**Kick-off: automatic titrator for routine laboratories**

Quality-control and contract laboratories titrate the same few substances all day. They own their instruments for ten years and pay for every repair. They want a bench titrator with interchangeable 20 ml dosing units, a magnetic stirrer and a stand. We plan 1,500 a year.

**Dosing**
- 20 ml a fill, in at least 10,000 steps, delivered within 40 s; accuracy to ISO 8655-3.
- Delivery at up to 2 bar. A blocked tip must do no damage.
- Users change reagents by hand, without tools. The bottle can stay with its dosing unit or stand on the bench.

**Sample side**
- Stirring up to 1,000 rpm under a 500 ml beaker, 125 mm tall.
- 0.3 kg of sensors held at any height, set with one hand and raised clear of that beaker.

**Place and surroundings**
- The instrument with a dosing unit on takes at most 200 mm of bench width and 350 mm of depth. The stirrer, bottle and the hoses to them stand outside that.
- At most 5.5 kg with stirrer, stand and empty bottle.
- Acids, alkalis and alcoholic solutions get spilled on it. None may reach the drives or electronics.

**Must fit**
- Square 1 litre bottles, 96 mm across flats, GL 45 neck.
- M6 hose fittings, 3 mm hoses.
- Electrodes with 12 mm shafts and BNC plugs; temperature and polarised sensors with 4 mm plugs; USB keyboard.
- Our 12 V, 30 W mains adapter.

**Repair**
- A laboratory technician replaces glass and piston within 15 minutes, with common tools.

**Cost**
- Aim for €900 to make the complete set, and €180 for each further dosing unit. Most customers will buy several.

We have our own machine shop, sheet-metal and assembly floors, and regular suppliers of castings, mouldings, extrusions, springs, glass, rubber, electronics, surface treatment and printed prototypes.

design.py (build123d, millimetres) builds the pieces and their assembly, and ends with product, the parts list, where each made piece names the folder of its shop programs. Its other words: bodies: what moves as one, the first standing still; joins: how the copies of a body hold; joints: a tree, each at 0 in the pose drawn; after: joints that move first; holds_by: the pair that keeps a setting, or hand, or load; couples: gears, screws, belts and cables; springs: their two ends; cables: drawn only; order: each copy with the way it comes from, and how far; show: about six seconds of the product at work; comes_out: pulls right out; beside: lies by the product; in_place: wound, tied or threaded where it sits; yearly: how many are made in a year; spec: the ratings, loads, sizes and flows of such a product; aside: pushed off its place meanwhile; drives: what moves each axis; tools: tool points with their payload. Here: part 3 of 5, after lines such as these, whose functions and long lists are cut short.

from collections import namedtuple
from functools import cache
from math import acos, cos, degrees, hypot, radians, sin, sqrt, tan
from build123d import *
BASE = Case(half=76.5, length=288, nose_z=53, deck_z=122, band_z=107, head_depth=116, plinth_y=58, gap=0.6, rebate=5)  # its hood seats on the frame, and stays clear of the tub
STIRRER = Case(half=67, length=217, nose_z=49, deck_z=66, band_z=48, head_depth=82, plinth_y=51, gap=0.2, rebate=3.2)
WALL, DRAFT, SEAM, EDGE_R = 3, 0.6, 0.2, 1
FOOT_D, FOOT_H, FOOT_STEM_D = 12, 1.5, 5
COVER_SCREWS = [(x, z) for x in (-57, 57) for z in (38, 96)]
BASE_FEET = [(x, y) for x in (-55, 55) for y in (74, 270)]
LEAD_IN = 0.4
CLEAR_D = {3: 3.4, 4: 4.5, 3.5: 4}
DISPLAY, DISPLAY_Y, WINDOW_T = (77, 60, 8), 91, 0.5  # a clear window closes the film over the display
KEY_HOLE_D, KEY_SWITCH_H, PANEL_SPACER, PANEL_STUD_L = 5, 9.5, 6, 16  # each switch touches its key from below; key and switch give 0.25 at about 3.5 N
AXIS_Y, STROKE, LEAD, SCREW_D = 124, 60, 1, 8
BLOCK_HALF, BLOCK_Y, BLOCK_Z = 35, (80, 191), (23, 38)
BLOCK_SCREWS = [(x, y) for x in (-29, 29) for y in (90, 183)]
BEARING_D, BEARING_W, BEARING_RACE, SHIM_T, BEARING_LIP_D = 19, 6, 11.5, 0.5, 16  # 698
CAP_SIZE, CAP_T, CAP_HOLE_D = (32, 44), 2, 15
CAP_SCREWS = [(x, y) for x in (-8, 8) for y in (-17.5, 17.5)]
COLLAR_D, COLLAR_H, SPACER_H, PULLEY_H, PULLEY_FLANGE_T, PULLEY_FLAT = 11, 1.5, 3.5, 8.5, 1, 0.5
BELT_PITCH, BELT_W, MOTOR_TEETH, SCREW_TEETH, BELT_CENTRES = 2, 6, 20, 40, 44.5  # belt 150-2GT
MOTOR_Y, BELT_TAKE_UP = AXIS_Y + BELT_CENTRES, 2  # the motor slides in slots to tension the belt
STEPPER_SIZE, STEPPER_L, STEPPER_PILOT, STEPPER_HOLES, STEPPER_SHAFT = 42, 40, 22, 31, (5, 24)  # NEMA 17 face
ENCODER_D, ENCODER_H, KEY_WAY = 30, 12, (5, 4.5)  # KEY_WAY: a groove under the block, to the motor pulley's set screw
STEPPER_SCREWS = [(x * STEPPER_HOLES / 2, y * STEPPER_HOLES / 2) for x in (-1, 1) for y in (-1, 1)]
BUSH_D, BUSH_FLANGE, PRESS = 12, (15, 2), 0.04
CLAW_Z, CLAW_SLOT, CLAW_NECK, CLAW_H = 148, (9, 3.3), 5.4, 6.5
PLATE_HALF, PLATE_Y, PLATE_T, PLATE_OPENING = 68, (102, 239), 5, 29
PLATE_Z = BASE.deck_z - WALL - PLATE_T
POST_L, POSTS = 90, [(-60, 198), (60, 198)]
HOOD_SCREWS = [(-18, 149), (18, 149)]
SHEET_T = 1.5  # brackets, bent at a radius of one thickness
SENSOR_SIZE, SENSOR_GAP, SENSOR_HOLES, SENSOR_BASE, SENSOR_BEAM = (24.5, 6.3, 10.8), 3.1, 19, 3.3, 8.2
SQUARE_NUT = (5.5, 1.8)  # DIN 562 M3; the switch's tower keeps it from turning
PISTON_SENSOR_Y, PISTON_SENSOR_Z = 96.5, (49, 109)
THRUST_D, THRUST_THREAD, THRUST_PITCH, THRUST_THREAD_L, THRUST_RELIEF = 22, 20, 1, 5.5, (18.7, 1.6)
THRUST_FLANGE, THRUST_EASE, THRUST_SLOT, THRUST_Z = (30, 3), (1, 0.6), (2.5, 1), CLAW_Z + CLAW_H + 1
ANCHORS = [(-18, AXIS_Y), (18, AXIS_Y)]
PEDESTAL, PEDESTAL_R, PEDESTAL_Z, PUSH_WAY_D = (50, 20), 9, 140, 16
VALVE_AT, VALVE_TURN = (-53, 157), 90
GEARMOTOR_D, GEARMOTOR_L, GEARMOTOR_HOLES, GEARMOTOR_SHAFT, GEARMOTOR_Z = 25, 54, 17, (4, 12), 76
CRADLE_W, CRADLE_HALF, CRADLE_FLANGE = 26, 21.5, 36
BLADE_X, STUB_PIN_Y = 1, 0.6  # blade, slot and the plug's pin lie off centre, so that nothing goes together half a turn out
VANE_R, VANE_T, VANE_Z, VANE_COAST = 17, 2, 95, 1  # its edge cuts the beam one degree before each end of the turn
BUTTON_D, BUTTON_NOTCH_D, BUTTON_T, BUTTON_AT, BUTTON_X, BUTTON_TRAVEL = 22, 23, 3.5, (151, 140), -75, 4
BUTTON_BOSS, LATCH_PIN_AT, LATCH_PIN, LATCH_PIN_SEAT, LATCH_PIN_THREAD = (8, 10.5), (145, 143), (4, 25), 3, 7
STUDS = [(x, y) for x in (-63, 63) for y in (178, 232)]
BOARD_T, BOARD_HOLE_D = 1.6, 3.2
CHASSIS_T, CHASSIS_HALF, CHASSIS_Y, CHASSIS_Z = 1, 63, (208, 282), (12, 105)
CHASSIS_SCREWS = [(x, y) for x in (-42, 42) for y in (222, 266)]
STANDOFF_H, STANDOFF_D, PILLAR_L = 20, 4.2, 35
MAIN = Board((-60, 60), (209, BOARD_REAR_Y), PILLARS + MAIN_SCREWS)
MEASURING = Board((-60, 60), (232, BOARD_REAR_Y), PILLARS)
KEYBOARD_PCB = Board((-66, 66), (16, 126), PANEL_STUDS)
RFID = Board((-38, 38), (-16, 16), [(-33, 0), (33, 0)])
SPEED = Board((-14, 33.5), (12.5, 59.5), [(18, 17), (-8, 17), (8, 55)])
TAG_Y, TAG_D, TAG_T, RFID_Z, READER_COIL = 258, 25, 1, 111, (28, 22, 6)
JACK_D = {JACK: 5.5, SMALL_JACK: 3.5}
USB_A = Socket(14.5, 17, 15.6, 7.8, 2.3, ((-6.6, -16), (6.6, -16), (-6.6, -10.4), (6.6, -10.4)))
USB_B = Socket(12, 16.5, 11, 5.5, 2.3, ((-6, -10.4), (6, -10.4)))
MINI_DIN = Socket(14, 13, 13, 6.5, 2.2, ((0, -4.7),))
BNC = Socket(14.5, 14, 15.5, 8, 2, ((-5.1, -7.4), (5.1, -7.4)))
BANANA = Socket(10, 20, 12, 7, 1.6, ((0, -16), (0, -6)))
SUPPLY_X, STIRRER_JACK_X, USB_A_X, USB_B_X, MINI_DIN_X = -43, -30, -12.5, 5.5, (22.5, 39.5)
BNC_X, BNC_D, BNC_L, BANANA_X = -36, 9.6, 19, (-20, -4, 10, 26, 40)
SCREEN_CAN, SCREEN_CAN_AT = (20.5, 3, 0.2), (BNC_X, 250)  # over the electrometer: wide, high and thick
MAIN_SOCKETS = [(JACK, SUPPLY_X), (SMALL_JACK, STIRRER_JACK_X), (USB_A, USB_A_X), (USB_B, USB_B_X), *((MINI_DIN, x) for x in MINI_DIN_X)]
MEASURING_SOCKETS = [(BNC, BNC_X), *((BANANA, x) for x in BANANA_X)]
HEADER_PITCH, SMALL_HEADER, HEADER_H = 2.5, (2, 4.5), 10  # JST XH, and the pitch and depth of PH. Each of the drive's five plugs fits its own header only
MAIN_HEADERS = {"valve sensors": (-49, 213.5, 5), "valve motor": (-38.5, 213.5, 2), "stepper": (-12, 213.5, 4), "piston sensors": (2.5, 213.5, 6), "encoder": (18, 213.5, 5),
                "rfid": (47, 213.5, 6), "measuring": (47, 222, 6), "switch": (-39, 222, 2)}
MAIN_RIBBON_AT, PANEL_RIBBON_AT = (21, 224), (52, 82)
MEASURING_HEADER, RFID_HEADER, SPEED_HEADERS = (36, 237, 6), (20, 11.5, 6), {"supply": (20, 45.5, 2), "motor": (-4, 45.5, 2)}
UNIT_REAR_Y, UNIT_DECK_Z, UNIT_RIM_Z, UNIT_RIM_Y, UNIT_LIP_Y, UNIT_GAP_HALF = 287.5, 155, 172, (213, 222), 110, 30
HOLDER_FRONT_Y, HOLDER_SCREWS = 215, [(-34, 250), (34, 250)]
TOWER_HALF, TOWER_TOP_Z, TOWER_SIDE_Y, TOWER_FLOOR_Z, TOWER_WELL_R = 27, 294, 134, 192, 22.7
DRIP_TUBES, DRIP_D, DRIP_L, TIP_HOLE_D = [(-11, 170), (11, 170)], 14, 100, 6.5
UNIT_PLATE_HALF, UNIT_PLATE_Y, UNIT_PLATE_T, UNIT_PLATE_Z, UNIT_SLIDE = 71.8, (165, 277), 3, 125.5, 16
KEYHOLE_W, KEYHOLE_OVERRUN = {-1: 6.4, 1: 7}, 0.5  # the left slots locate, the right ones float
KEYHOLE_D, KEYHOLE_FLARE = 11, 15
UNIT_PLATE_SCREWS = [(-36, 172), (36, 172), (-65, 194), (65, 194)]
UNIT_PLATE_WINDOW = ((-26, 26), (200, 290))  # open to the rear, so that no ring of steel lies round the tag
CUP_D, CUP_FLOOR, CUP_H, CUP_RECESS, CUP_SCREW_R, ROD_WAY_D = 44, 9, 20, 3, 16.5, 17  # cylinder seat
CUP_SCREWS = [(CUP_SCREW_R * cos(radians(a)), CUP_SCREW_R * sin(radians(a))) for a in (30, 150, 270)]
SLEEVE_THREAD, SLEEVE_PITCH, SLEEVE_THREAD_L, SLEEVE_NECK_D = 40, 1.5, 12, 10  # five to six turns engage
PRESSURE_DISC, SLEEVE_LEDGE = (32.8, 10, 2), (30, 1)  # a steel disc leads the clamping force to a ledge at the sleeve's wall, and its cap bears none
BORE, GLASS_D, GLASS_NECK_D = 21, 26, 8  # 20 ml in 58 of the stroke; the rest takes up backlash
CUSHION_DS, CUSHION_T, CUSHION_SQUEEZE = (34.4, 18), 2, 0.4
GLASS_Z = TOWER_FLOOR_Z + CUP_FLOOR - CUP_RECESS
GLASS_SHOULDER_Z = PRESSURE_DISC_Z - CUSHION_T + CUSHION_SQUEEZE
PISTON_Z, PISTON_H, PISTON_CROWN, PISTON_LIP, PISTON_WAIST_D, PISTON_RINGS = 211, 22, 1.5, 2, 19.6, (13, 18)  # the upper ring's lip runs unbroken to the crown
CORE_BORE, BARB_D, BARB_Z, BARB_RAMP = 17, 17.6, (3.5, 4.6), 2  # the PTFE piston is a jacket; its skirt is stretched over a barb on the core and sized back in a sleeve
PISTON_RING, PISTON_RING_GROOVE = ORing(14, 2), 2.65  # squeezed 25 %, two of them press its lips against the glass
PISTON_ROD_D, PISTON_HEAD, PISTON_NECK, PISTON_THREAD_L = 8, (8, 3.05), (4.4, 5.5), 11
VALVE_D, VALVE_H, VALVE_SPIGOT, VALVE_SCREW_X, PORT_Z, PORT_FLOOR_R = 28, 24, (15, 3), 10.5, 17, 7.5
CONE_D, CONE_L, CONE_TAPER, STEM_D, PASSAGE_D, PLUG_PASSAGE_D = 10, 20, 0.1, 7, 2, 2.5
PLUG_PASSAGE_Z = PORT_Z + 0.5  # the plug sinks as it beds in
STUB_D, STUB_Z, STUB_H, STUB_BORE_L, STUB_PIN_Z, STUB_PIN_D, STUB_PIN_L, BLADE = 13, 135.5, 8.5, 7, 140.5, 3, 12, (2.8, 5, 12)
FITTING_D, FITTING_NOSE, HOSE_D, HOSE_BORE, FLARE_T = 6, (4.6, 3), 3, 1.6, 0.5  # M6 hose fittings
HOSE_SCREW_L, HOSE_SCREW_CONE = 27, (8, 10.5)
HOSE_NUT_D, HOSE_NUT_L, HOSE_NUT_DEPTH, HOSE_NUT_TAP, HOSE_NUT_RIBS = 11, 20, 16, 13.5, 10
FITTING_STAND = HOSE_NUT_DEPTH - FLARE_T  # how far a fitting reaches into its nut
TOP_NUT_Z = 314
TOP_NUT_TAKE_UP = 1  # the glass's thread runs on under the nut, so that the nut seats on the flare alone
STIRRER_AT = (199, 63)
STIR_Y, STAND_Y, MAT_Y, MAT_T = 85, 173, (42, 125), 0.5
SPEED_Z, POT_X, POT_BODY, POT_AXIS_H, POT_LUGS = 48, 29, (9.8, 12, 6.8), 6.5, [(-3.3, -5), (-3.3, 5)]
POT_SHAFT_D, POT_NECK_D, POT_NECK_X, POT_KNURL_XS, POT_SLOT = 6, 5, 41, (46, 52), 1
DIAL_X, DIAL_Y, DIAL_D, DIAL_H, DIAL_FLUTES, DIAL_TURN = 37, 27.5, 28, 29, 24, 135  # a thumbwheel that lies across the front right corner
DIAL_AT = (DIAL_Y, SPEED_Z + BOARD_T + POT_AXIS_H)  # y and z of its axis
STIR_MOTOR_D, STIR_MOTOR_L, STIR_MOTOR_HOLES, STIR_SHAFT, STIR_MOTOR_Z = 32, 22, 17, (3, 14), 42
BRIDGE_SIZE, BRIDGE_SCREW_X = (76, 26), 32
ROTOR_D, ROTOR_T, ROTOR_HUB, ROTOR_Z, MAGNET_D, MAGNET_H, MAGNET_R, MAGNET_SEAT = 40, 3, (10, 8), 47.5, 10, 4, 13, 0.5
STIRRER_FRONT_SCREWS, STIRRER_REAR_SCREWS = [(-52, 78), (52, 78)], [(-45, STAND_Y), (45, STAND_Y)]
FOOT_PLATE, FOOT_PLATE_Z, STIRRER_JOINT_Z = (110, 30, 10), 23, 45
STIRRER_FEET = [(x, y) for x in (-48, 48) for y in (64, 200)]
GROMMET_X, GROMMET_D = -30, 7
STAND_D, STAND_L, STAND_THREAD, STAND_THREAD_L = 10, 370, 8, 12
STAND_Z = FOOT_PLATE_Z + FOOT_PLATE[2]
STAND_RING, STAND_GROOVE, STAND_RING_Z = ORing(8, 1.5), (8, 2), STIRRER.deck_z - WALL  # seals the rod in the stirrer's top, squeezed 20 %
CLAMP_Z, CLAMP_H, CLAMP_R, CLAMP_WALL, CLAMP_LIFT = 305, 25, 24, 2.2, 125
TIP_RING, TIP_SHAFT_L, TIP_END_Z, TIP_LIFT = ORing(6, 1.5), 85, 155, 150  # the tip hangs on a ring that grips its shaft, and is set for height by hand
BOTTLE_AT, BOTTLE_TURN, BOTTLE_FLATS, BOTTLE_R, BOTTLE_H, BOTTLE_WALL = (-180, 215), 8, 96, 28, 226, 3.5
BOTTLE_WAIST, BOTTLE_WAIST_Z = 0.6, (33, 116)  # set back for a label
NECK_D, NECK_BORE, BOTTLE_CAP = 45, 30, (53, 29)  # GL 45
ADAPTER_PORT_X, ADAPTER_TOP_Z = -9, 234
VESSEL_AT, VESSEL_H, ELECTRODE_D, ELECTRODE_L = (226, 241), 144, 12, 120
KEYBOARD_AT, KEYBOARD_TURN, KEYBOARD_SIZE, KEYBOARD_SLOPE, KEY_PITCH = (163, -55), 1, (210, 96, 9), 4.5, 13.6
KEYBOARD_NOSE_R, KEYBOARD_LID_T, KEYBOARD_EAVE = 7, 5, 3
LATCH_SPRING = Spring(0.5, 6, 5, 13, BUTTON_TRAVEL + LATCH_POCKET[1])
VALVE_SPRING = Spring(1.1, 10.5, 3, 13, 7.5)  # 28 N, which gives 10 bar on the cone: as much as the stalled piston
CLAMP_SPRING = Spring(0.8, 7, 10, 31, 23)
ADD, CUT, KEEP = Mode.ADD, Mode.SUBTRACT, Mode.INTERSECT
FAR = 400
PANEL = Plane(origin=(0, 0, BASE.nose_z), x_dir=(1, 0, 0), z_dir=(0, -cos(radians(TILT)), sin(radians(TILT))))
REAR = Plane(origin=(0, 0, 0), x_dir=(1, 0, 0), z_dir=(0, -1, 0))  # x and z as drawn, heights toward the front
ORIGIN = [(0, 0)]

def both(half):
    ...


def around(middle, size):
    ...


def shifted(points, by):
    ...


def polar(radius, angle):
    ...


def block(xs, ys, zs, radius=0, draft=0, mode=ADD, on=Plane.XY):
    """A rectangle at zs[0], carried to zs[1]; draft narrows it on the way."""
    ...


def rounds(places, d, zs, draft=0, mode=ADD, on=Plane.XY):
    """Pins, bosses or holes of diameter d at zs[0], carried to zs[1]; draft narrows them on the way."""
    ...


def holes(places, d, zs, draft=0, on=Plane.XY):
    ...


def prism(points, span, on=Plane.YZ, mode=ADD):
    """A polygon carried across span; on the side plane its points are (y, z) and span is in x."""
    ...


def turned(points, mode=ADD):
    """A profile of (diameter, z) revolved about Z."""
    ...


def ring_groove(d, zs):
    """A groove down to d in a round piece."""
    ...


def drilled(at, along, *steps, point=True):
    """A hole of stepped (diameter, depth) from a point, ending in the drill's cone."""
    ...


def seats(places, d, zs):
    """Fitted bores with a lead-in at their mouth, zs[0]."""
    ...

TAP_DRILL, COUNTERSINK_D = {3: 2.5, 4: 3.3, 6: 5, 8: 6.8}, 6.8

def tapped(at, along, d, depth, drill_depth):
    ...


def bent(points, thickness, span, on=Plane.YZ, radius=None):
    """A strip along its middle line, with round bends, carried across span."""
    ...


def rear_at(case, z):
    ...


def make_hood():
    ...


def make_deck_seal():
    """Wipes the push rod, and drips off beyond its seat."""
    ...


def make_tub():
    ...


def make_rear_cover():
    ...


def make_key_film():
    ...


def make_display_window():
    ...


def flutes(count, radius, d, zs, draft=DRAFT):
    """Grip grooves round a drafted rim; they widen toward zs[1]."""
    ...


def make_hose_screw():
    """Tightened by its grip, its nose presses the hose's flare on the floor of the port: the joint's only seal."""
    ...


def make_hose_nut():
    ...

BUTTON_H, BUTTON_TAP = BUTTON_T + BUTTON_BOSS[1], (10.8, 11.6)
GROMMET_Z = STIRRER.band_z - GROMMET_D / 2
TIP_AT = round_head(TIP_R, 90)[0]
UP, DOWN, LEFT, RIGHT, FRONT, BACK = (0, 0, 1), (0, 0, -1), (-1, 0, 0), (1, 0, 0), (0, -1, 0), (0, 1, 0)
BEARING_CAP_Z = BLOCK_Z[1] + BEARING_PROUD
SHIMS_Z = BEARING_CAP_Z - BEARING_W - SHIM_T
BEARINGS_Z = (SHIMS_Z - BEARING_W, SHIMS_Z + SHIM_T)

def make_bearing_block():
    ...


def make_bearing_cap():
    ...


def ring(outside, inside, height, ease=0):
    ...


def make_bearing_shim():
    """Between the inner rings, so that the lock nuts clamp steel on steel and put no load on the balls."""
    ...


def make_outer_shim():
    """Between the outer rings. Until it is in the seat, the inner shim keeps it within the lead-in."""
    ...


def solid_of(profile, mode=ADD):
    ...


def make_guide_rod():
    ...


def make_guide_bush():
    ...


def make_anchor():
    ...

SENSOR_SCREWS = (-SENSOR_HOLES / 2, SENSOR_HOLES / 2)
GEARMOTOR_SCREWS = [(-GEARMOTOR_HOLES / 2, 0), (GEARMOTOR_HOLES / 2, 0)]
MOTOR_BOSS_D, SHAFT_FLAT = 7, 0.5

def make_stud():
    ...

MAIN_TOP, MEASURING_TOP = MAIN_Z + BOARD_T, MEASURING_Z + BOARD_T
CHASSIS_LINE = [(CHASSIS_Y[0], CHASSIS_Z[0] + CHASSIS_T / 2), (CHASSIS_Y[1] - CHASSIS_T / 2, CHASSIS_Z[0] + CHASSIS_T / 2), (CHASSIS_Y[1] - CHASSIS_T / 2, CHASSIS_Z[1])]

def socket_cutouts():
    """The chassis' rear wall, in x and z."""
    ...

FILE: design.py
def make_chassis():
    tray = (CHASSIS_Z[0], CHASSIS_Z[0] + CHASSIS_T)
    with BuildPart() as chassis:
        bent(CHASSIS_LINE, CHASSIS_T, both(CHASSIS_HALF))
        holes(MAIN.holes, STANDOFF_D, tray)
        holes(CHASSIS_SCREWS, CLEAR_D[3], tray)
        extrude(REAR.offset(-CHASSIS_Y[1]) * socket_cutouts(), CHASSIS_T, dir=FRONT, mode=CUT)
    return chassis.part


def bare_board(board, sockets=()):
    with BuildPart() as part:
        block(board.xs, board.ys, (0, BOARD_T))
        holes(board.holes, BOARD_HOLE_D, (0, BOARD_T))
        for kind, x in sockets:
            holes(shifted(kind.legs, (x, CHASSIS_Y[1])), kind.leg_d, (0, BOARD_T))
    return part.part


def make_main_board():
    return bare_board(MAIN, MAIN_SOCKETS)


def make_measuring_board():
    return bare_board(MEASURING, MEASURING_SOCKETS)


def make_panel_board():
    return bare_board(KEYBOARD_PCB)


def make_rfid_board():
    return bare_board(RFID)


def make_speed_board():
    with BuildPart() as board:
        add(bare_board(SPEED))
        holes(shifted(POT_LUGS, (POT_X, DIAL_Y)), 2, (0, BOARD_T))
    return board.part


# ======== Inside the dosing unit but for the valve body
def make_carrier_plate():
    zs = (0, UNIT_PLATE_T)
    with BuildPart() as plate:
        block(both(UNIT_PLATE_HALF), UNIT_PLATE_Y, zs, 1.5)
        block(*UNIT_PLATE_WINDOW, zs, 8, mode=CUT)
        for x, y in STUDS:  # keyholes: eye, flare and slot
            eye, half, (wide, start) = y - UNIT_SLIDE, KEYHOLE_W[1 if x > 0 else -1] / 2, polar(KEYHOLE_D / 2, KEYHOLE_FLARE)
            end = start + (wide - half) / tan(radians(KEYHOLE_FLARE))
            with BuildSketch() as keyhole:
                with BuildLine(Pos(x, eye)):
                    flank = [(KEYHOLE_D / 2, -2 * KEYHOLE_OVERRUN), (KEYHOLE_D / 2, 0), (wide, start), (half, end), (half, UNIT_SLIDE + KEYHOLE_OVERRUN)]
                    for side in (flank, [(-u, v) for u, v in flank]):
                        TangentArc(*side[1:3], tangent=(0, 1))
                        Line(*side[:2])
                        Polyline(*side[2:])
                    for (u, v), way in ((flank[0], -1), (flank[-1], 1)):
                        ThreePointArc((u, v), (0, v + way * u), (-u, v))
                make_face()
            extrude(keyhole.sketch, UNIT_PLATE_T, dir=UP, mode=CUT)
        holes(UNIT_PLATE_SCREWS, CLEAR_D[3.5], zs)
        holes(HOLDER_SCREWS, 3, zs)
    return plate.part


CUP_RELIEF = (SLEEVE_THREAD + 0.4, 2.5)


def make_cylinder_seat():
    recess, relief = GLASS_D + 0.4, CUP_FLOOR + CUP_RELIEF[1]
    with BuildPart() as seat:
        turned([(THRUST_THREAD, 0), (CUP_D - 1, 0), (CUP_D, 0.5), (CUP_D, CUP_H), (SLEEVE_THREAD, CUP_H), (SLEEVE_THREAD, relief), (CUP_RELIEF[0], relief), (CUP_RELIEF[0], CUP_FLOOR),
                (recess + 1, CUP_FLOOR), (recess, CUP_FLOOR - 0.5), (recess, CUP_FLOOR - CUP_RECESS), (THRUST_THREAD, CUP_FLOOR - CUP_RECESS)])
        holes(CUP_SCREWS, 3, (0, CUP_FLOOR))
    return seat.part


THRUST_SHOULDER = TOWER_FLOOR_Z - THRUST_Z
THRUST_H = THRUST_SHOULDER + THRUST_THREAD_L


def thrust_tube_profile():
    """The flange with its two lead-ins, the shoulder under the cylinder seat, and M20 x 1."""
    (d, thick), (long, deep), relief = THRUST_FLANGE, THRUST_EASE, THRUST_SHOULDER + THRUST_RELIEF[1]
    return [(d - 2 * long, 0), (d, deep), (d, thick - deep), (d - 2 * long, thick), (THRUST_D, thick), (THRUST_D, THRUST_SHOULDER), (THRUST_RELIEF[0], THRUST_SHOULDER), (THRUST_RELIEF[0], relief),
            (THRUST_THREAD, relief), (THRUST_THREAD, THRUST_H - 0.6), (THRUST_THREAD - 1.2, THRUST_H)]


def make_thrust_tube():
    with BuildPart() as tube:
        solid_of(thrust_tube_profile())
        seats(ORIGIN, ROD_WAY_D, (0, THRUST_H))
        block(around(0, THRUST_SLOT[0]), both(THRUST_FLANGE[0]), (0, THRUST_SLOT[1]), mode=CUT)  # for a driver
    return tube.part


def make_cushion():
    """Bears on the glass over its wall, with about 250 N against the 150 N of dosing. Tight in the sleeve, it keeps the disc there."""
    return ring(*CUSHION_DS, CUSHION_T)


def make_pressure_disc():
    return ring(*PRESSURE_DISC)


PISTON_D, PISTON_TAP = BORE + 0.08, 12.5  # the lips press on the glass
PISTON_GROOVE = (PISTON_RINGS[0] + PISTON_LIP / 2, PISTON_RINGS[1] - PISTON_LIP / 2)  # between the lips, on the dry side of the first
PISTON_SKIRT = [(BORE - 1, 0), (BORE - 0.4, 0.3), (BORE - 0.4, PISTON_RINGS[0] - 3), (PISTON_D, PISTON_RINGS[0] - PISTON_LIP / 2)]
CORE_L, CORE_SHANK_D, BARB_SEAT_D = PISTON_H - PISTON_CROWN, CORE_BORE - 0.3, BARB_D + 0.1
JACKET_BORE = [(CORE_BORE + 1.6, 0), (CORE_BORE, 2.2), (CORE_BORE, CORE_L)]  # its mouth leads the rings and the barb in
CORE_PROFILE = [(BARB_D, 0), (BARB_D, BARB_Z[1]), (CORE_SHANK_D, BARB_Z[1] + BARB_RAMP), (CORE_SHANK_D, CORE_L - LEAD_IN), (CORE_SHANK_D - 2 * LEAD_IN, CORE_L)]


def make_piston():
    with BuildPart() as piston:
        solid_of([*PISTON_SKIRT, (PISTON_D, PISTON_H - 0.5), (PISTON_D - 0.6, PISTON_H)])
        ring_groove(PISTON_WAIST_D, PISTON_GROOVE)
        solid_of(JACKET_BORE, CUT)
        solid_of([(BARB_SEAT_D, BARB_Z[0]), (BARB_SEAT_D, BARB_Z[1]), (CORE_BORE, BARB_Z[1] + BARB_RAMP)], CUT)  # the rings leave this groove by its ramp
    return piston.part


def make_piston_core():
    """Its flat top bears the crown. It is drilled through, which lets the air out of the jacket."""
    with BuildPart() as core:
        solid_of(CORE_PROFILE)
        ring_groove(CORE_SHANK_D, (0, BARB_Z[0]))
        for z in PISTON_RINGS:
            ring_groove(PISTON_RING.bore, around(z, PISTON_RING_GROOVE))
        drilled((0, 0, 0), UP, (6, PISTON_TAP), (TAP_DRILL[6], CORE_L), point=False)
    return core.part


def piston_rod_profile():
    (head, high), neck, shoulder = PISTON_HEAD, PISTON_HEAD[1] + PISTON_NECK[1], PISTON_Z - CLAW_Z
    tip = shoulder + PISTON_THREAD_L
    return [(head - 1, 0), (head, 0.5), (head, high - LEAD_IN), (head - 2 * LEAD_IN, high), (PISTON_NECK[0], high), (PISTON_NECK[0], neck), (PISTON_ROD_D, neck), (PISTON_ROD_D, shoulder),
            (4.6, shoulder), (4.6, shoulder + 2), (6, shoulder + 2), (6, tip - 0.7), (4.6, tip)]


def make_piston_rod():
    with BuildPart() as rod:
        solid_of(piston_rod_profile())
    return rod.part


PORTS, PORT_DEPTH, VALVE_TAP, VALVE_SEAM = (LEFT, BACK, RIGHT), VALVE_D / 2 - PORT_FLOOR_R, (8, 9.5), (0.6, 0.4)  # bottle, cylinder, tip
VALVE_BORE = [(CONE_D, VALVE_H), (CONE_D - (CONE_L + 2) * CONE_TAPER, VALVE_H - CONE_L - 2), (STEM_D + 0.5, VALVE_H - CONE_L - 2), (STEM_D + 0.5, -VALVE_SPIGOT[1])]


def port(at, along):
    """M6 port with a flat floor, on which a hose's flare seals."""
    drilled(at, along, (FITTING_D, PORT_DEPTH - 1.5), (TAP_DRILL[FITTING_D], PORT_DEPTH), (PASSAGE_D, PORT_DEPTH + 4), point=False)


def make_valve_body():
    with BuildPart() as body:
        turned([*VALVE_BORE, (VALVE_SPIGOT[0] - 0.6, -VALVE_SPIGOT[1]), (VALVE_SPIGOT[0], 0.3 - VALVE_SPIGOT[1]), (VALVE_SPIGOT[0], 0), (VALVE_D, 0), (VALVE_D, VALVE_H - 0.6), (VALVE_D - 1.2, VALVE_H)])
        ring_groove(VALVE_D - 2 * VALVE_SEAM[1], around(PORT_Z, VALVE_SEAM[0]))
        for way in map(Vector, PORTS):
            port(way * (VALVE_D / 2) + Vector(0, 0, PORT_Z), -way)
        for way in (-1, 1):
            tapped((way * VALVE_SCREW_X, 0, 0), UP, 3, *VALVE_TAP)
    return body.part


def valve_plug_profile():
    foot, stem, low = STUB_Z + STUB_H - STUB_BORE_L + 0.3 - UNIT_DECK_Z, STEM_D - 0.05, VALVE_H - CONE_L
    return [(stem - 2 * LEAD_IN, foot), (stem, foot + LEAD_IN), (stem, low), (CONE_D - CONE_L * CONE_TAPER, low), (CONE_D, VALVE_H)]


def make_valve_plug():
    with BuildPart() as plug:
        solid_of(valve_plug_profile())
        for way in map(Vector, PORTS[:2]):  # the L passage
            drilled(way * (CONE_D / 2) + Vector(0, 0, PLUG_PASSAGE_Z), -way, (PLUG_PASSAGE_D, CONE_D / 2 + 0.5))
        holes([(STUB_PIN_Y, STUB_PIN_Z - UNIT_DECK_Z)], STUB_PIN_D, both(STEM_D), on=Plane.YZ)
    return plug.part


def blade_outline():
    """Its round ends lead it into the coupling's slot."""
    with BuildSketch() as outline:
        with Locations((BLADE_X, 0)):
            SlotOverall(BLADE[2], BLADE[0], rotation=90)
    return outline.sketch


def make_drive_stub():
    with BuildPart() as stub:
        rounds(ORIGIN, STUB_D, (0, STUB_H))
        extrude(blade_outline(), -BLADE[1])
        seats(ORIGIN, STEM_D, (STUB_H, STUB_H - STUB_BORE_L))
        holes([(STUB_PIN_Y, STUB_PIN_Z - STUB_Z)], STUB_PIN_D, both(STUB_D), on=Plane.YZ)
    return stub.part


def fitting_end(top):
    """M6 thread and the plain nose that presses a hose's flare into its nut."""
    return [(FITTING_D, top - FITTING_NOSE[1] - 0.7), (FITTING_NOSE[0], top - FITTING_NOSE[1]), (FITTING_NOSE[0], top)]


# ======== Inside the stirrer; and the stand rod
STIR_MOTOR_SCREWS = [(-STIR_MOTOR_HOLES / 2, 0), (STIR_MOTOR_HOLES / 2, 0)]
BRIDGE_SCREWS = [(-BRIDGE_SCREW_X, 0), (BRIDGE_SCREW_X, 0)]
MAGNETS, ROTOR_H, ROTOR_SCREW_H = [(0, -MAGNET_R), (0, MAGNET_R)], ROTOR_HUB[1] + ROTOR_T, 3.5


def make_motor_bridge():
    with BuildPart() as bridge:
        block(around(0, BRIDGE_SIZE[0]), around(0, BRIDGE_SIZE[1]), (0, SHEET_T), 5)
        holes(ORIGIN, MOTOR_BOSS_D + 0.2, (0, SHEET_T))
        holes(STIR_MOTOR_SCREWS + BRIDGE_SCREWS, CLEAR_D[3], (0, SHEET_T))
    return bridge.part


def rotor_profile():
    return [(ROTOR_HUB[0] - 1, 0), (ROTOR_HUB[0], 0.5), ROTOR_HUB, (ROTOR_D, ROTOR_HUB[1]), (ROTOR_D, ROTOR_H)]

def make_magnet_rotor():
    """Steel, so that it closes the field behind the two magnets. They stand on it, one with north up and one with south; shallow seats only place them."""
    with BuildPart() as rotor:
        solid_of(rotor_profile())
        holes(ORIGIN, STIR_SHAFT[0], (0, ROTOR_H))
        holes(MAGNETS, MAGNET_D + 0.1, (ROTOR_H - MAGNET_SEAT, ROTOR_H))
        holes([(0, ROTOR_SCREW_H)], 3, (0, ROTOR_HUB[0]), on=Plane.YZ)
    return rotor.part


def make_foot_plate():
    zs = (0, FOOT_PLATE[2])
    with BuildPart() as plate:
        block(around(0, FOOT_PLATE[0]), around(STAND_Y, FOOT_PLATE[1]), zs, 6)
        holes(STIRRER_REAR_SCREWS, CLEAR_D[3.5], zs)
        holes([(0, STAND_Y)], STAND_THREAD, zs)
    return plate.part


def stand_rod_profile():
    top, root = STAND_L - STAND_THREAD_L, STAND_THREAD - 1.8
    return [(root, -STAND_THREAD_L), (STAND_THREAD, 0.9 - STAND_THREAD_L), (STAND_THREAD, -2), (root, -2), (root, 0), (STAND_D, 0), (STAND_D, top - 1), (STAND_D - 2, top)]


def make_stand_rod():
    with BuildPart() as rod:
        solid_of(stand_rod_profile())
        ring_groove(STAND_GROOVE[0], around(STAND_RING_Z - STAND_Z, STAND_GROOVE[1]))
    return rod.part


def coil(spring):
    """A coil spring at its fitted length."""
    return ring(spring.outer, spring.outer - 2 * spring.wire, spring.fitted)


def make_latch_spring():
    return coil(LATCH_SPRING)


def make_valve_spring():
    return coil(VALVE_SPRING)


def make_clamp_spring():
    return coil(CLAMP_SPRING)


# ======== Standard parts
def hexagon(flats, zs, mode=ADD):
    with BuildSketch(Plane.XY.offset(zs[0])) as section:
        RegularPolygon(flats / 2, 6, major_radius=False)
    extrude(section.sketch, zs[1] - zs[0], mode=mode)


def shank(d, length):
    return [(0.77 * d, -length), (d, 0.12 * d - length)]


KEY_FLATS = {3: 2.5, 4: 3}


@cache
def cap_screw(d, length):
    """ISO 4762"""
    head = {3: 5.5, 4: 7}[d]
    with BuildPart() as screw:
        solid_of([*shank(d, length), (d, 0), (head, 0), (head, 0.9 * d), (0.9 * head, d)])
        hexagon(KEY_FLATS[d], (0.45 * d, d), CUT)
    return screw.part


@cache
def sunk_screw(length):
    """ISO 10642 M3"""
    with BuildPart() as screw:
        solid_of([*shank(3, length), (3, -1.86), (6.72, 0)])
        hexagon(2, (-1.3, 0), CUT)
    return screw.part


@cache
def tapping_screw(d, length):
    head, high = 1.9 * d, 0.83 * d
    with BuildPart() as screw:
        solid_of([(0.2 * d, -length), (d, 0.8 * d - length), (d, 0), (head, 0), (head, 0.58 * high), (0.66 * head, high)])
        for xs, ys in ((0.45, 0.1), (0.1, 0.45)):
            block(both(xs * d), both(ys * d), (0.46 * high, high), mode=CUT)
    return screw.part


@cache
def set_screw(length):
    """ISO 4026 M3"""
    with BuildPart() as screw:
        solid_of([*shank(3, length), (3, 0)])
        hexagon(1.5, (-0.39 * length, 0), CUT)
    return screw.part


@cache
def nut(d, flats, height):
    with BuildPart() as part:
        hexagon(flats, (0, height))
        ease = flats * 0.06
        turned([(d, 0), (flats, 0), (1.16 * flats, ease), (1.16 * flats, height - ease), (flats, height), (d, height)], KEEP)
    return part.part


def make_square_nut():
    with BuildPart() as part:
        block(around(0, SQUARE_NUT[0]), around(0, SQUARE_NUT[0]), (0, SQUARE_NUT[1]))
        holes(ORIGIN, 3, (0, SQUARE_NUT[1]))
    return part.part


def grooved_pin(d, length):
    """ISO 8745; its grooves are left out"""
    with BuildPart() as pin:
        solid_of([(d - 0.4, 0), (d, 0.2), (d, length - 0.2), (d - 0.4, length)])
    return pin.part


def spring_pin(d, length):
    """ISO 8752; its slot is left out"""
    return ring(d + PRESS, 0.6 * d, length, 0.2)


def dowel(d, length):
    """ISO 2338"""
    return disc(d, length, 0.1 * d)


@cache
def o_ring(size):
    with BuildPart() as part:
        Torus((size.bore + size.cord) / 2, size.cord / 2)
    return part.part


def disc(d, height, ease=0):
    with BuildPart() as part:
        rounds(ORIGIN, d, (0, height))
        if ease:
            chamfer(part.edges().filter_by(GeomType.CIRCLE), ease)
    return part.part


def hex_spacer(d, flats, length, stud):
    """Tapped at z = 0, with a stud at its other end."""
    with BuildPart() as spacer:
        hexagon(flats, (0, length))
        rounds(ORIGIN, d, (length, length + stud))
        holes(ORIGIN, d, (0, 3 * d))
    return spacer.part


def make_clinch_nut():
    with BuildPart() as part:
        turned([(3, -0.9), (STANDOFF_D, -0.9), (STANDOFF_D, 0), (6.3, 0), (6.3, 1.5), (3, 1.5)])
    return part.part


def make_clinch_stud():
    with BuildPart() as stud:
        solid_of([(3, 0), (3, PANEL_STUD_L - 0.36), (2.3, PANEL_STUD_L)])
    return stud.part


def make_shoulder_screw():
    """ISO 7379, 4 x 25, with an M3 end"""
    d, length = LATCH_PIN
    with BuildPart() as screw:
        solid_of([*shank(3, length + LATCH_PIN_THREAD), (3, -length), (d - 0.04, -length), (d - 0.04, 0), (7, 0), (7, 3)])
        hexagon(2, (1, 3), CUT)
    return screw.part


def make_foot():
    with BuildPart() as foot:
        solid_of([(FOOT_D - 1.5, -FOOT_H), (FOOT_D, 0), (FOOT_STEM_D, 0), (FOOT_STEM_D, WALL), (FOOT_STEM_D + 1.2, WALL), (FOOT_STEM_D - 1, WALL + 2)])
    return foot.part


def make_grommet():
    with BuildPart() as grommet:
        reach = WALL / 2 + 0.1
        turned([(3.5, -reach - 2), (11, -reach - 2), (11, -reach), (GROMMET_D, -reach), (GROMMET_D, reach), (11, reach), (11, reach + 2), (6, reach + 10), (3.5, reach + 10)])
    return grommet.part


# ======== Bought units: motors, belt drive, sensors and sockets
def make_stepper():
    """NEMA 17, with an encoder on its rear; its face lies at z = 0, and its shaft points down."""
    with BuildPart() as motor:
        for zs, corner in (((0, 9), 4), ((9, STEPPER_L - 10), 6), ((STEPPER_L - 10, STEPPER_L), 4)):
            with BuildSketch(Plane.XY.offset(zs[0])) as section:
                Rectangle(STEPPER_SIZE, STEPPER_SIZE)
                chamfer(section.vertices(), corner)
            extrude(amount=zs[1] - zs[0])
        rounds(ORIGIN, STEPPER_PILOT - 0.04, (-2, 0))
        block(both(8), (0, STEPPER_SIZE / 2 + 6), (STEPPER_L - 9, STEPPER_L - 2))  # socket and plug
        rounds(ORIGIN, ENCODER_D, (STEPPER_L, STEPPER_L + ENCODER_H))
        block(both(7), (0, ENCODER_D / 2 + 5), around(STEPPER_L + ENCODER_H / 2, 6))
        holes(ORIGIN, STEPPER_SHAFT[0] + 0.06, (-2, STEPPER_L - 3))
        holes(STEPPER_SCREWS, 3, (0, 5.5))
    return motor.part


def motor_shaft(d, zs, flat_zs):
    with BuildPart() as shaft:
        rounds(ORIGIN, d, zs)
        block((d / 2 - SHAFT_FLAT, d), both(d), flat_zs, mode=CUT)
    return shaft.part


SHAFT_DEPTH = 15


def can_motor(rows, shaft_d, screws):
    """A round motor below its face at z = 0; rows are (diameter, z) from the rear."""
    with BuildPart() as motor:
        solid_of([*rows, (MOTOR_BOSS_D, 0), (MOTOR_BOSS_D, 2.5)])
        holes(ORIGIN, shaft_d + 0.06, (-SHAFT_DEPTH, 2.5))
        holes(screws, 3, (-5.5, 0))
    return motor.part


def make_gearmotor():
    return can_motor([(6, -GEARMOTOR_L), (6, 2 - GEARMOTOR_L), (GEARMOTOR_D - 0.6, 2 - GEARMOTOR_L), (GEARMOTOR_D - 0.6, -23), (GEARMOTOR_D, -23), (GEARMOTOR_D, 0)], GEARMOTOR_SHAFT[0], GEARMOTOR_SCREWS)


def make_stirrer_motor():
    return can_motor([(7, -STIR_MOTOR_L), (7, 2 - STIR_MOTOR_L), (STIR_MOTOR_D, 2 - STIR_MOTOR_L), (STIR_MOTOR_D, -1), (STIR_MOTOR_D - 2, 0)], STIR_SHAFT[0], STIR_MOTOR_SCREWS)


def pitch_radius(teeth):
    return teeth * BELT_PITCH / radians(360)


def tip_radius(teeth):
    return pitch_radius(teeth) - 0.254


def pulley(teeth, bore, flange_d, hub_h, screw_z):
    """GT2, with a set screw toward +x. Its only flange is on top, so that the belt slides on from below."""
    radius, zs = tip_radius(teeth), (0, PULLEY_H - PULLEY_FLANGE_T)
    with BuildPart() as part:
        rounds(ORIGIN, 2 * radius, zs)
        holes([polar(radius - 0.2, 360 * (k + 0.5) / teeth) for k in range(teeth)], 1.15, zs)
        rounds(ORIGIN, flange_d, (zs[1], PULLEY_H + hub_h))
        holes(ORIGIN, bore, (0, PULLEY_H + hub_h))
        holes([(0, screw_z)], 3, (0, flange_d), on=Plane.YZ)
    return part.part


def make_belt():
    """Its back, on the tips of both pulleys; the teeth are left out"""
    slant = degrees(acos((tip_radius(SCREW_TEETH) - tip_radius(MOTOR_TEETH)) / BELT_CENTRES))
    with BuildPart() as belt:
        with BuildSketch():
            for out, mode in ((0.8, ADD), (0, CUT)):
                large, small = tip_radius(SCREW_TEETH) + out, tip_radius(MOTOR_TEETH) + out
                with BuildLine():
                    front = CenterArc((0, 0), large, 90 + slant, 360 - 2 * slant)
                    rear = CenterArc((0, BELT_CENTRES), small, 90 - slant, 2 * slant)
                    Line(front @ 1, rear @ 0)
                    Line(rear @ 1, front @ 0)
                make_face(mode=mode)
        extrude(amount=BELT_W)
    return belt.part


def make_optical_switch():
    long, thick, high = SENSOR_SIZE
    with BuildPart() as sensor:
        block(around(0, long), around(0, thick), (0, SENSOR_BASE), 2)
        block(both(6), around(0, thick), (0, high))
        block(around(0, SENSOR_GAP), both(thick), (SENSOR_BASE, high), mode=CUT)
        holes([(x, 0) for x in SENSOR_SCREWS], 3.3, (0, SENSOR_BASE))
    return sensor.part


@cache
def header(poles, pitch=HEADER_PITCH, deep=5.8):
    """JST XH or PH socket with its keyed plug in it."""
    with BuildPart() as part:
        block(around(0, (poles + 1) * pitch - 0.1), around(0, deep), (0, 7))
        block(around(0, poles * pitch + 0.8), around(0, deep - 1.8), (7, HEADER_H))
        block(both(0.6), (-deep / 2, 0), (7, HEADER_H - 1))
    return part.part


RIBBON_H = 13


def make_ribbon_header():
    """Boxed 2 x 7 header with its keyed plug in it."""
    with BuildPart() as part:
        block(around(0, 25.4), around(0, 9), (0, 9))
        block(around(0, 22.4), around(0, 6), (9, RIBBON_H))
        block(both(1.8), (-4.2, 0), (9, RIBBON_H - 2))
    return part.part


@cache
def socket(kind):
    """A socket that stands on a board with its mouth at y = 0, looking toward +y."""
    mouth = [(0, kind.mouth_z)]
    with BuildPart() as part:
        block(around(0, kind.wide), (-kind.deep, -CHASSIS_T if kind in (BNC, BANANA) else 0), (0, kind.high))
        if kind in JACK_D:
            holes(mouth, JACK_D[kind], (0, 10), on=REAR)
        elif kind is USB_A:
            for z in (kind.mouth_z - 4.2, kind.mouth_z + 4.2):
                block(both(6), around(z, 4.5), (0, 9), mode=CUT, on=REAR)
        elif kind is USB_B:
            block(both(4.2), around(kind.mouth_z, 7.8), (0, 9), mode=CUT, on=REAR)
            block(both(2.8), around(kind.mouth_z, 3.2), (1, 9), on=REAR)
        elif kind is MINI_DIN:
            holes(mouth, 9.7, (0, 7), on=REAR)
            rounds(mouth, 8, (0.5, 7), on=REAR)
            holes(shifted([(-2.4, 1.6), (2.4, 1.6), (-3, -1), (3, -1)], mouth[0]), 1, (0, 6), on=REAR)
        elif kind is BNC:
            rounds(mouth, BNC_D, (-BNC_L + 5, CHASSIS_T), on=REAR)
            holes(mouth, 8, (-BNC_L, -6), on=REAR)
        else:
            rounds(mouth, kind.wide - 2, (-2, CHASSIS_T), on=REAR)
            holes(mouth, 4, (-2, 16), on=REAR)
    return part.part


def make_screening_can():
    wide, high, thick = SCREEN_CAN
    with BuildPart() as can:
        block(around(0, wide + thick), around(0, wide + thick), (0, high))
        block(around(0, wide - thick), around(0, wide - thick), (0, high - thick), mode=CUT)
    return can.part


def make_rocker_switch():
    with BuildPart() as switch:
        block(both(9.5), both(6.35), (-11, 0))
        block(both(3.9), both(2.4), (-17, -11))
        block(both(10.5), both(7.5), (0, 2))
        prism([(-8.3, 2), (8.3, 2), (8.3, 5), (-8.3, 2.6)], both(5), REAR)
    return switch.part


PLUG_L = 28


def jack_plug(kind):
    d = JACK_D[kind]
    with BuildPart() as plug:
        solid_of([(d, -9.5), (d, 0), (d + 4, 0), (d + 4, 18), (5, PLUG_L)])
    return plug.part


def make_bnc_plug():
    with BuildPart() as plug:
        solid_of([(14, -9), (14, 6), (9, 6), (9, 16), (5, PLUG_L)])
        holes(ORIGIN, BNC_D, (-9, 0))
    return plug.part


def make_usb_plug():
    with BuildPart() as plug:
        block(both(6), both(2.27), (-9, 0))
        block(both(7.5), both(3.8), (0, PLUG_L), 2, 2)
    return plug.part


ADAPTER_AT, ADAPTER_SIZE = (70, 420), (80, 46, 32)


def make_mains_adapter():
    with BuildPart() as adapter:
        block(around(0, ADAPTER_SIZE[0]), around(0, ADAPTER_SIZE[1]), (0, ADAPTER_SIZE[2]), 8)
        fillet(adapter.edges().group_by(Axis.Z)[0], 4)
        block((14, 28), both(17.5), (0, ADAPTER_SIZE[2] + 18), 6)
        rounds([(21, -9.5), (21, 9.5)], 4, (ADAPTER_SIZE[2], ADAPTER_SIZE[2] + 37))
    return adapter.part


def make_display():
    with BuildPart() as display:
        block(around(0, DISPLAY[0]), around(0, DISPLAY[1]), (0, DISPLAY[2]), 1)
    return display.part


def make_key_switch():
    with BuildPart() as switch:
        block(both(3), both(3), (0, 3.5))
        rounds(ORIGIN, 3.5, (3.5, KEY_SWITCH_H))
    return switch.part


def make_potentiometer():
    """It stands on its board with its shaft level, along z; its pins lie at z = 0."""
    wide, high, long = POT_BODY
    with BuildPart() as pot:
        block(around(0, wide), (-POT_AXIS_H, high - POT_AXIS_H), around(0, long))
        rounds(ORIGIN, POT_SHAFT_D + 1.5, (long / 2, long / 2 + 0.8))
        holes(ORIGIN, POT_SHAFT_D + 0.06, (1 - long / 2, long))
    return pot.part


def make_potentiometer_shaft():
    neck, knurl, tip = (x - POT_X for x in (POT_NECK_X, *POT_KNURL_XS))
    with BuildPart() as shaft:
        rounds(ORIGIN, POT_SHAFT_D, (1 - POT_BODY[2] / 2, tip))
        chamfer(shaft.edges().group_by(Axis.Z)[-1], LEAD_IN)
        ring_groove(POT_NECK_D, (neck, knurl))
        block(both(POT_SLOT / 2), both(POT_SHAFT_D), (neck + 2, tip), mode=CUT)
    return shaft.part


# ======== Bought glassware, hoses and accessories
def make_glass_cylinder():
    shoulder, top, roof = GLASS_SHOULDER_Z - GLASS_Z, TOP_NUT_Z + FITTING_STAND - GLASS_Z, PISTON_Z + PISTON_H + STROKE + 2 - GLASS_Z
    run_out = TOP_NUT_Z - TOP_NUT_TAKE_UP - GLASS_Z
    with BuildPart() as glass:
        turned([(BORE + 1.6, 0), (GLASS_D, 0), (GLASS_D, shoulder - 1), (GLASS_D - 2, shoulder), (GLASS_NECK_D, shoulder), (GLASS_NECK_D, run_out - 1), (FITTING_D, run_out),
                *fitting_end(top), (PASSAGE_D, top), (PASSAGE_D, roof + 1), (BORE, roof), (BORE, 2)])
    return glass.part


def make_drip_tube():
    with BuildPart() as tube:
        rounds(ORIGIN, DRIP_D, (0, DRIP_L))
        fillet(tube.edges().sort_by(Axis.Z)[0], 5)
        holes(ORIGIN, DRIP_D - 2, (4, DRIP_L))
    return tube.part


def bottle_body(inset):
    """A square body under a round shoulder."""
    corner, neck = 57 - inset, NECK_BORE / 2 if inset else 24
    with BuildPart() as body:
        with BuildSketch(Plane.XZ):
            with BuildLine():
                Polyline((neck, 184), (neck, BOTTLE_H), (0, BOTTLE_H), (0, inset), (corner, inset), (corner, 118))
                Spline((corner, 118), (47 - inset, 151 - inset), (30 - inset, 171 - inset), (neck, 184), tangents=((0, 1), (0, 1)))
            make_face()
        revolve(axis=Axis.Z)
        with BuildPart(mode=KEEP) as square:
            block(both(BOTTLE_FLATS / 2 - inset), both(BOTTLE_FLATS / 2 - inset), (inset, BOTTLE_H), BOTTLE_R - inset)
            fillet(square.edges().group_by(Axis.Z)[0], 10 - inset)
    return body.part


CAP_Z = BOTTLE_H + 6 - BOTTLE_CAP[1]


def make_bottle():
    with BuildPart() as bottle:
        add(bottle_body(0))
        turned([(NECK_D, CAP_Z - 8), (60, CAP_Z - 8), (60, BOTTLE_H), (NECK_D, BOTTLE_H)], CUT)
        with Locations((0, 0, CAP_Z - 12)):
            Torus(25, 4.5)
        with BuildPart(mode=CUT):
            block(both(BOTTLE_FLATS), both(BOTTLE_FLATS), BOTTLE_WAIST_Z)
            add(bottle_body(BOTTLE_WAIST), mode=CUT)
        add(bottle_body(BOTTLE_WALL), mode=CUT)
    return bottle.part


def make_bottle_cap():
    d, high = BOTTLE_CAP
    with BuildPart() as cap:
        turned([(NECK_D, 0), (d + 2, 0), (d + 2, 5), (d, 6), (d, high - 2), (d - 4, high), (34, high), (34, high - 2.5), (NECK_D, high - 2.5)])
        flutes(28, d / 2 + 0.9, 4, (6, high))
    return cap.part


def make_bottle_adapter():
    top = ADAPTER_TOP_Z - BOTTLE_H
    with BuildPart() as adapter:
        solid_of([(NECK_BORE - 2, -8), (NECK_BORE - 0.4, -6), (NECK_BORE - 0.4, 0), (41, 0), (41, 3.5), (33, 3.5), (33, top)])
        rounds([(7, 0)], 17, (top, top + 8))
        drilled((7, 0, top + 8), DOWN, (13, 12), (3, 30))  # vent, which takes an absorber tube
        port((ADAPTER_PORT_X, 0, top), DOWN)
        holes([(ADAPTER_PORT_X, 0)], HOSE_D - 2 * PRESS, (-8, -1.5))
    return adapter.part


def hose(*route):
    """An FEP hose with flared ends. The first two and last two points give the straights in its fittings."""
    points = [Vector(p) for p in route]
    ways = [(points[1] - points[0]).normalized(), (points[-1] - points[-2]).normalized()]
    with BuildPart() as part:
        with BuildLine():
            Line(*points[:2])
            Spline(*points[1:-1], tangents=ways, tangent_scalars=(1, 1))
            Line(*points[-2:])
        with BuildSketch(Plane(points[0], z_dir=ways[0])):
            Circle(HOSE_D / 2)
            Circle(HOSE_BORE / 2, mode=CUT)
        sweep()
        for at, way in ((points[0], ways[0]), (points[-1], -ways[1])):
            add(Plane(at, z_dir=way) * ring(FITTING_NOSE[0] + 0.2, HOSE_D - 0.4, FLARE_T))
    return part.part


def make_tip_shaft():
    """From the clamp's top."""
    with BuildPart() as tip:
        turned([(HOSE_D, -TIP_SHAFT_L), (TIP_HOLE_D - 1, -TIP_SHAFT_L), (TIP_HOLE_D - 0.1, 4 - TIP_SHAFT_L), (TIP_HOLE_D - 0.1, TIP_RING.cord), (FITTING_D, TIP_RING.cord),
                *fitting_end(TIP_NUT_H + FITTING_STAND), (HOSE_BORE, TIP_NUT_H + FITTING_STAND), (HOSE_BORE, 10 - TIP_SHAFT_L), (HOSE_D, 10 - TIP_SHAFT_L)])
    return tip.part


TIP_NUT_H = TIP_RING.cord + 0.5


def make_tip_nozzle():
    end = TIP_END_Z - CLAMP_Z
    with BuildPart() as nozzle:
        turned([(0.8, end), (2, end), (HOSE_D, end + 12), (HOSE_D, 10 - TIP_SHAFT_L), (HOSE_BORE, 10 - TIP_SHAFT_L), (HOSE_BORE, end + 12)])
    return nozzle.part


VESSEL_SEAT = VESSEL_H - 12


def make_storage_vessel():
    with BuildPart() as vessel:
        solid_of([(16, 0), (16, 83), (22, 85), (22, VESSEL_H)])
        for z in (0, 116):  # three-lobed foot and collar
            with BuildSketch(Plane.XY.offset(z)) as star:
                Circle(13)
                with PolarLocations(12, 3):
                    SlotCenterToCenter(22, 8)
                fillet([v for v in star.vertices() if hypot(v.X, v.Y) < 14], 6)
            extrude(amount=3)
        drilled((0, 0, VESSEL_H), DOWN, (16.4, VESSEL_H - VESSEL_SEAT), (ELECTRODE_D + 0.6, VESSEL_H - 8))
    return vessel.part


ELECTRODE_HEAD_H = 53


def make_electrode_head():
    with BuildPart() as head:
        solid_of([(16, 0), (16, 13), (15, 14), (16, 30), (13, 44), (8, ELECTRODE_HEAD_H)])
    return head.part


def make_electrode_shaft():
    with BuildPart() as shaft:
        solid_of([(d, z - ELECTRODE_L) for d, z in ((4, 0), (9, 3), (9, 9), (7, 12), (ELECTRODE_D, 16), (ELECTRODE_D, ELECTRODE_L))])
    return shaft.part


def make_keyboard():
    wide, deep, front = KEYBOARD_SIZE
    top = Plane(origin=(0, -deep / 2, front), x_dir=RIGHT, z_dir=(0, -sin(radians(KEYBOARD_SLOPE)), cos(radians(KEYBOARD_SLOPE))))
    rows = [[1] * 4 + [4] + [1] * 6, [1.5] + [1] * 11 + [1.5], [2] + [1] * 10 + [2], [1.5] + [1] * 11 + [1.5], [1] * 14, [1] * 14]
    with BuildPart() as keyboard:
        block(around(0, wide), around(0, deep), (0, 3 * front))
        split(bisect_by=top, keep=Keep.BOTTOM)
        fillet(keyboard.edges().filter_by(Axis.X).group_by(Axis.Y)[0].sort_by(Axis.Z)[-1], KEYBOARD_NOSE_R)
        with BuildPart(mode=CUT):  # behind its nose the lid overhangs the bottom shell
            block(both(wide), (KEYBOARD_NOSE_R, FAR), (-KEYBOARD_LID_T, -FAR), on=top)
            block(around(0, wide - 2 * KEYBOARD_EAVE), (-deep, deep / 2 - KEYBOARD_EAVE), (-FAR, FAR), 3, mode=CUT)
        with BuildSketch(top):
            for k, row in enumerate(rows):
                for n, span in enumerate(row):
                    with Locations(((sum(row[:n]) + span / 2 - sum(row) / 2) * KEY_PITCH, 17 + k * KEY_PITCH)):
                        Rectangle(span * KEY_PITCH - 1.6, KEY_PITCH - 1.6)
        extrude(amount=3)
    return keyboard.part


# ======== Where things stand
def put(at, z_dir=UP, x_dir=None):
    return Location(Plane(at, x_dir or (BACK if abs(Vector(z_dir).X) > 0.9 else RIGHT), z_dir))


def spots(places, z, way=UP, on=Location()):
    return [on * put((x, y, z), way) for x, y in places]


def point(place, *local):
    return [round(v, 2) for v in (place * Pos(*local)).position]


ON_AXIS, ON_MOTOR, ON_VALVE = Pos(0, AXIS_Y), Pos(0, MOTOR_Y), Pos(*VALVE_AT)
ON_PANEL, ON_STIRRER = Location(PANEL), Pos(*STIRRER_AT)
ON_ROTOR, ON_DIAL, ON_STAND = ON_STIRRER * Pos(0, STIR_Y), ON_STIRRER * put((0, *DIAL_AT), RIGHT), ON_STIRRER * Pos(0, STAND_Y)
ON_CLAMP = ON_STAND * Pos(0, 0, CLAMP_Z)
ON_TIP = ON_CLAMP * Pos(*TIP_AT)
ON_BOTTLE = Pos(*BOTTLE_AT) * Rot(0, 0, BOTTLE_TURN)
ON_VESSEL = Pos(*VESSEL_AT, STIRRER.deck_z)
ON_KEYBOARD = Pos(*KEYBOARD_AT) * Rot(0, 0, KEYBOARD_TURN)
ON_PANEL_BOARD = ON_PANEL * Pos(0, 0, -WALL - PANEL_SPACER - BOARD_T)
ON_RFID, ON_SPEED = put((0, TAG_Y, RFID_Z), DOWN), ON_STIRRER * Pos(0, 0, SPEED_Z)
PLATE_TOP, SOCKET_Y = PLATE_Z + PLATE_T, CHASSIS_Y[1]
MOTOR_PULLEY, SCREW_PULLEY = (MOTOR_TEETH, STEPPER_SHAFT[0], 16, 6, 11), (SCREW_TEETH, SCREW_D + 0.02, 28, 0, PULLEY_H / 2)
PISTON_SENSORS = [put((0, PISTON_SENSOR_Y, z), BACK) for z in PISTON_SENSOR_Z]
VALVE_SENSORS = [ON_VALVE * put((0, -way[1] * CRADLE_HALF, VANE_Z), way, UP) for way in (BACK, FRONT)]
HEADERS = {name: Pos(x, y, MAIN_TOP) for name, (x, y, _) in MAIN_HEADERS.items()}
HEADERS |= {"on measuring": Pos(*MEASURING_HEADER[:2], MEASURING_TOP), "on rfid": ON_RFID * Pos(*RFID_HEADER[:2], BOARD_T)}
HEADERS |= {name: ON_SPEED * put((x, y, 0), DOWN) for name, (x, y, _) in SPEED_HEADERS.items()}
TWO_POLE, SIX_POLE = ("switch", "supply", "motor"), ("rfid", "measuring", "on measuring", "on rfid")
RIBBON_ENDS = [Pos(*MAIN_RIBBON_AT, MAIN_TOP), ON_PANEL_BOARD * put((*PANEL_RIBBON_AT, 0), DOWN, BACK)]
JACK_PLUGS = [put((x, SOCKET_Y, MAIN_TOP + kind.mouth_z), BACK) for kind, x in MAIN_SOCKETS[:2]]
BNC_PLUG = put((BNC_X, SOCKET_Y + BNC_L - 5, MEASURING_TOP + BNC.mouth_z), BACK)
USB_PLUG = put((USB_A_X, SOCKET_Y, MAIN_TOP + USB_A.mouth_z - 4.2), BACK)
GROMMET = ON_STIRRER * put((GROMMET_X, rear_at(STIRRER, GROMMET_Z) - WALL / 2, GROMMET_Z), BACK)
BUTTON_BOSS_END = (BUTTON_X + BUTTON_H, *LATCH_PIN_AT)
VALVE_PORTS = [ON_VALVE * put((0, 0, UNIT_DECK_Z + PORT_Z), way) * Pos(0, 0, PORT_FLOOR_R) for way in PORTS]
HOSE_SCREWS = [floor * Pos(0, 0, FLARE_T) for floor in (*VALVE_PORTS, ON_BOTTLE * Pos(ADAPTER_PORT_X, 0, ADAPTER_TOP_Z - PORT_DEPTH))]
HOSE_NUTS = [ON_AXIS * Pos(0, 0, TOP_NUT_Z), ON_TIP * Pos(0, 0, TIP_NUT_H)]
DIP_Z = (8, BOTTLE_H - 1.5)


def route(first, last, *between):
    """From the flare in one fitting to the flare in another: the four screws, then the two nuts."""
    straights = [(at, (-FLARE_T, HOSE_SCREW_L + 2)) for at in HOSE_SCREWS] + [(at, (FITTING_STAND, HOSE_NUT_L + 2)) for at in HOSE_NUTS]
    ends = [[(at * Pos(0, 0, z)).position for z in zs] for at, zs in (straights[first], straights[last])]
    return [*ends[0], *between, *ends[1][::-1]]


BOTTLE_HOSE = route(3, 0, (-197, 215, 275), (-210, 220, 290), (-231, 233, 297), (-256, 251, 292), (-277, 269, 274), (-284, 283, 252), (-276, 300, 221), (-255, 311, 186), (-216, 311, 143), (-166, 294, 119),
                    (-127, 260, 125), (-119, 218, 137), (-118, 182, 151), (-106, 161, 167))
LINK_HOSE = route(1, 4, (-59, 216, 180), (-70, 244, 185), (-75, 274, 181), (-62, 298, 170), (-25, 302, 160), (25, 302, 163), (57, 292, 177), (63, 262, 183), (59, 228, 205), (47, 191, 265), (26, 166, 328),
                  (9, 141, 353))  # round the back of the bottle's seat

if __name__ == "__main__":
    inner_ring, outer_ring = ring(BEARING_RACE, SCREW_D, BEARING_W), ring(BEARING_D, BEARING_RACE, BEARING_W, 0.3)
    rod, bush, stud, foot, sensor, key, hose_screw, hose_nut = make_guide_rod(), make_guide_bush(), make_stud(), make_foot(), make_optical_switch(), make_key_switch(), make_hose_screw(), make_hose_nut()
    post, pillar, standoff, clinch_nut, clinch_stud = hex_spacer(4, 7, POST_L, PLATE_T), hex_spacer(3, 5.5, PILLAR_L, 6), ring(STANDOFF_D, 3, STANDOFF_H), make_clinch_nut(), make_clinch_stud()
    panel_spacer, ribbon_header, drip_tube, anchor, magnet = ring(6, 3.2, PANEL_SPACER), make_ribbon_header(), make_drip_tube(), make_anchor(), disc(MAGNET_D, MAGNET_H, 0.2)
    assembly = Compound(children=[
        Location() * make_tub(),  # Tub-1
        Location() * make_hood(),  # Hood-1
        Location() * make_rear_cover(),  # Rear cover-1
        ON_PANEL * make_key_film(),  # Key film-1
        ON_PANEL * Pos(0, DISPLAY_Y, -WINDOW_T) * make_display_window(),  # Display window-1
        *[at * foot for at in spots(BASE_FEET, FOOT_H) + spots(STIRRER_FEET, FOOT_H, on=ON_STIRRER)],  # Foot
        *[at * cap_screw(4, 12) for at in spots(BLOCK_SCREWS, BLOCK_Z[0] - WALL, DOWN) + spots(POSTS, PLATE_Z - POST_L - WALL, DOWN)],  # Tub screw
        *[at * cap_screw(4, 8) for at in spots(HOOD_SCREWS, BASE.deck_z)],  # Hood screw
        *[put((x, SOCKET_Y + WALL, z), BACK) * cap_screw(3, 6) for x, z in COVER_SCREWS],  # Cover screw
        *[at * stud for at in spots(STUDS, BASE.deck_z)],  # Stud
        ON_AXIS * Pos(0, 0, PEDESTAL_Z) * make_deck_seal(),  # Deck seal-1
        *[at * anchor for at in spots(ANCHORS, PLATE_TOP)],  # Anchor
        Pos(0, 0, BLOCK_Z[0]) * make_bearing_block(),  # Bearing block-1
        *[ON_AXIS * Pos(0, 0, z) * outer_ring for z in BEARINGS_Z],  # Bearing outer ring
        *[ON_AXIS * Pos(0, 0, z) * inner_ring for z in BEARINGS_Z],  # Bearing inner ring
        ON_AXIS * Pos(0, 0, SHIMS_Z) * make_bearing_shim(),  # Bearing shim-1
        ON_AXIS * Pos(0, 0, SHIMS_Z) * make_outer_shim(),  # Outer shim-1
        ON_AXIS * Pos(0, 0, BEARING_CAP_Z) * make_bearing_cap(),  # Bearing cap-1
        *[at * cap_screw(3, 6) for at in spots(CAP_SCREWS, BEARING_CAP_Z + CAP_T, on=ON_AXIS)],  # Bearing cap screw
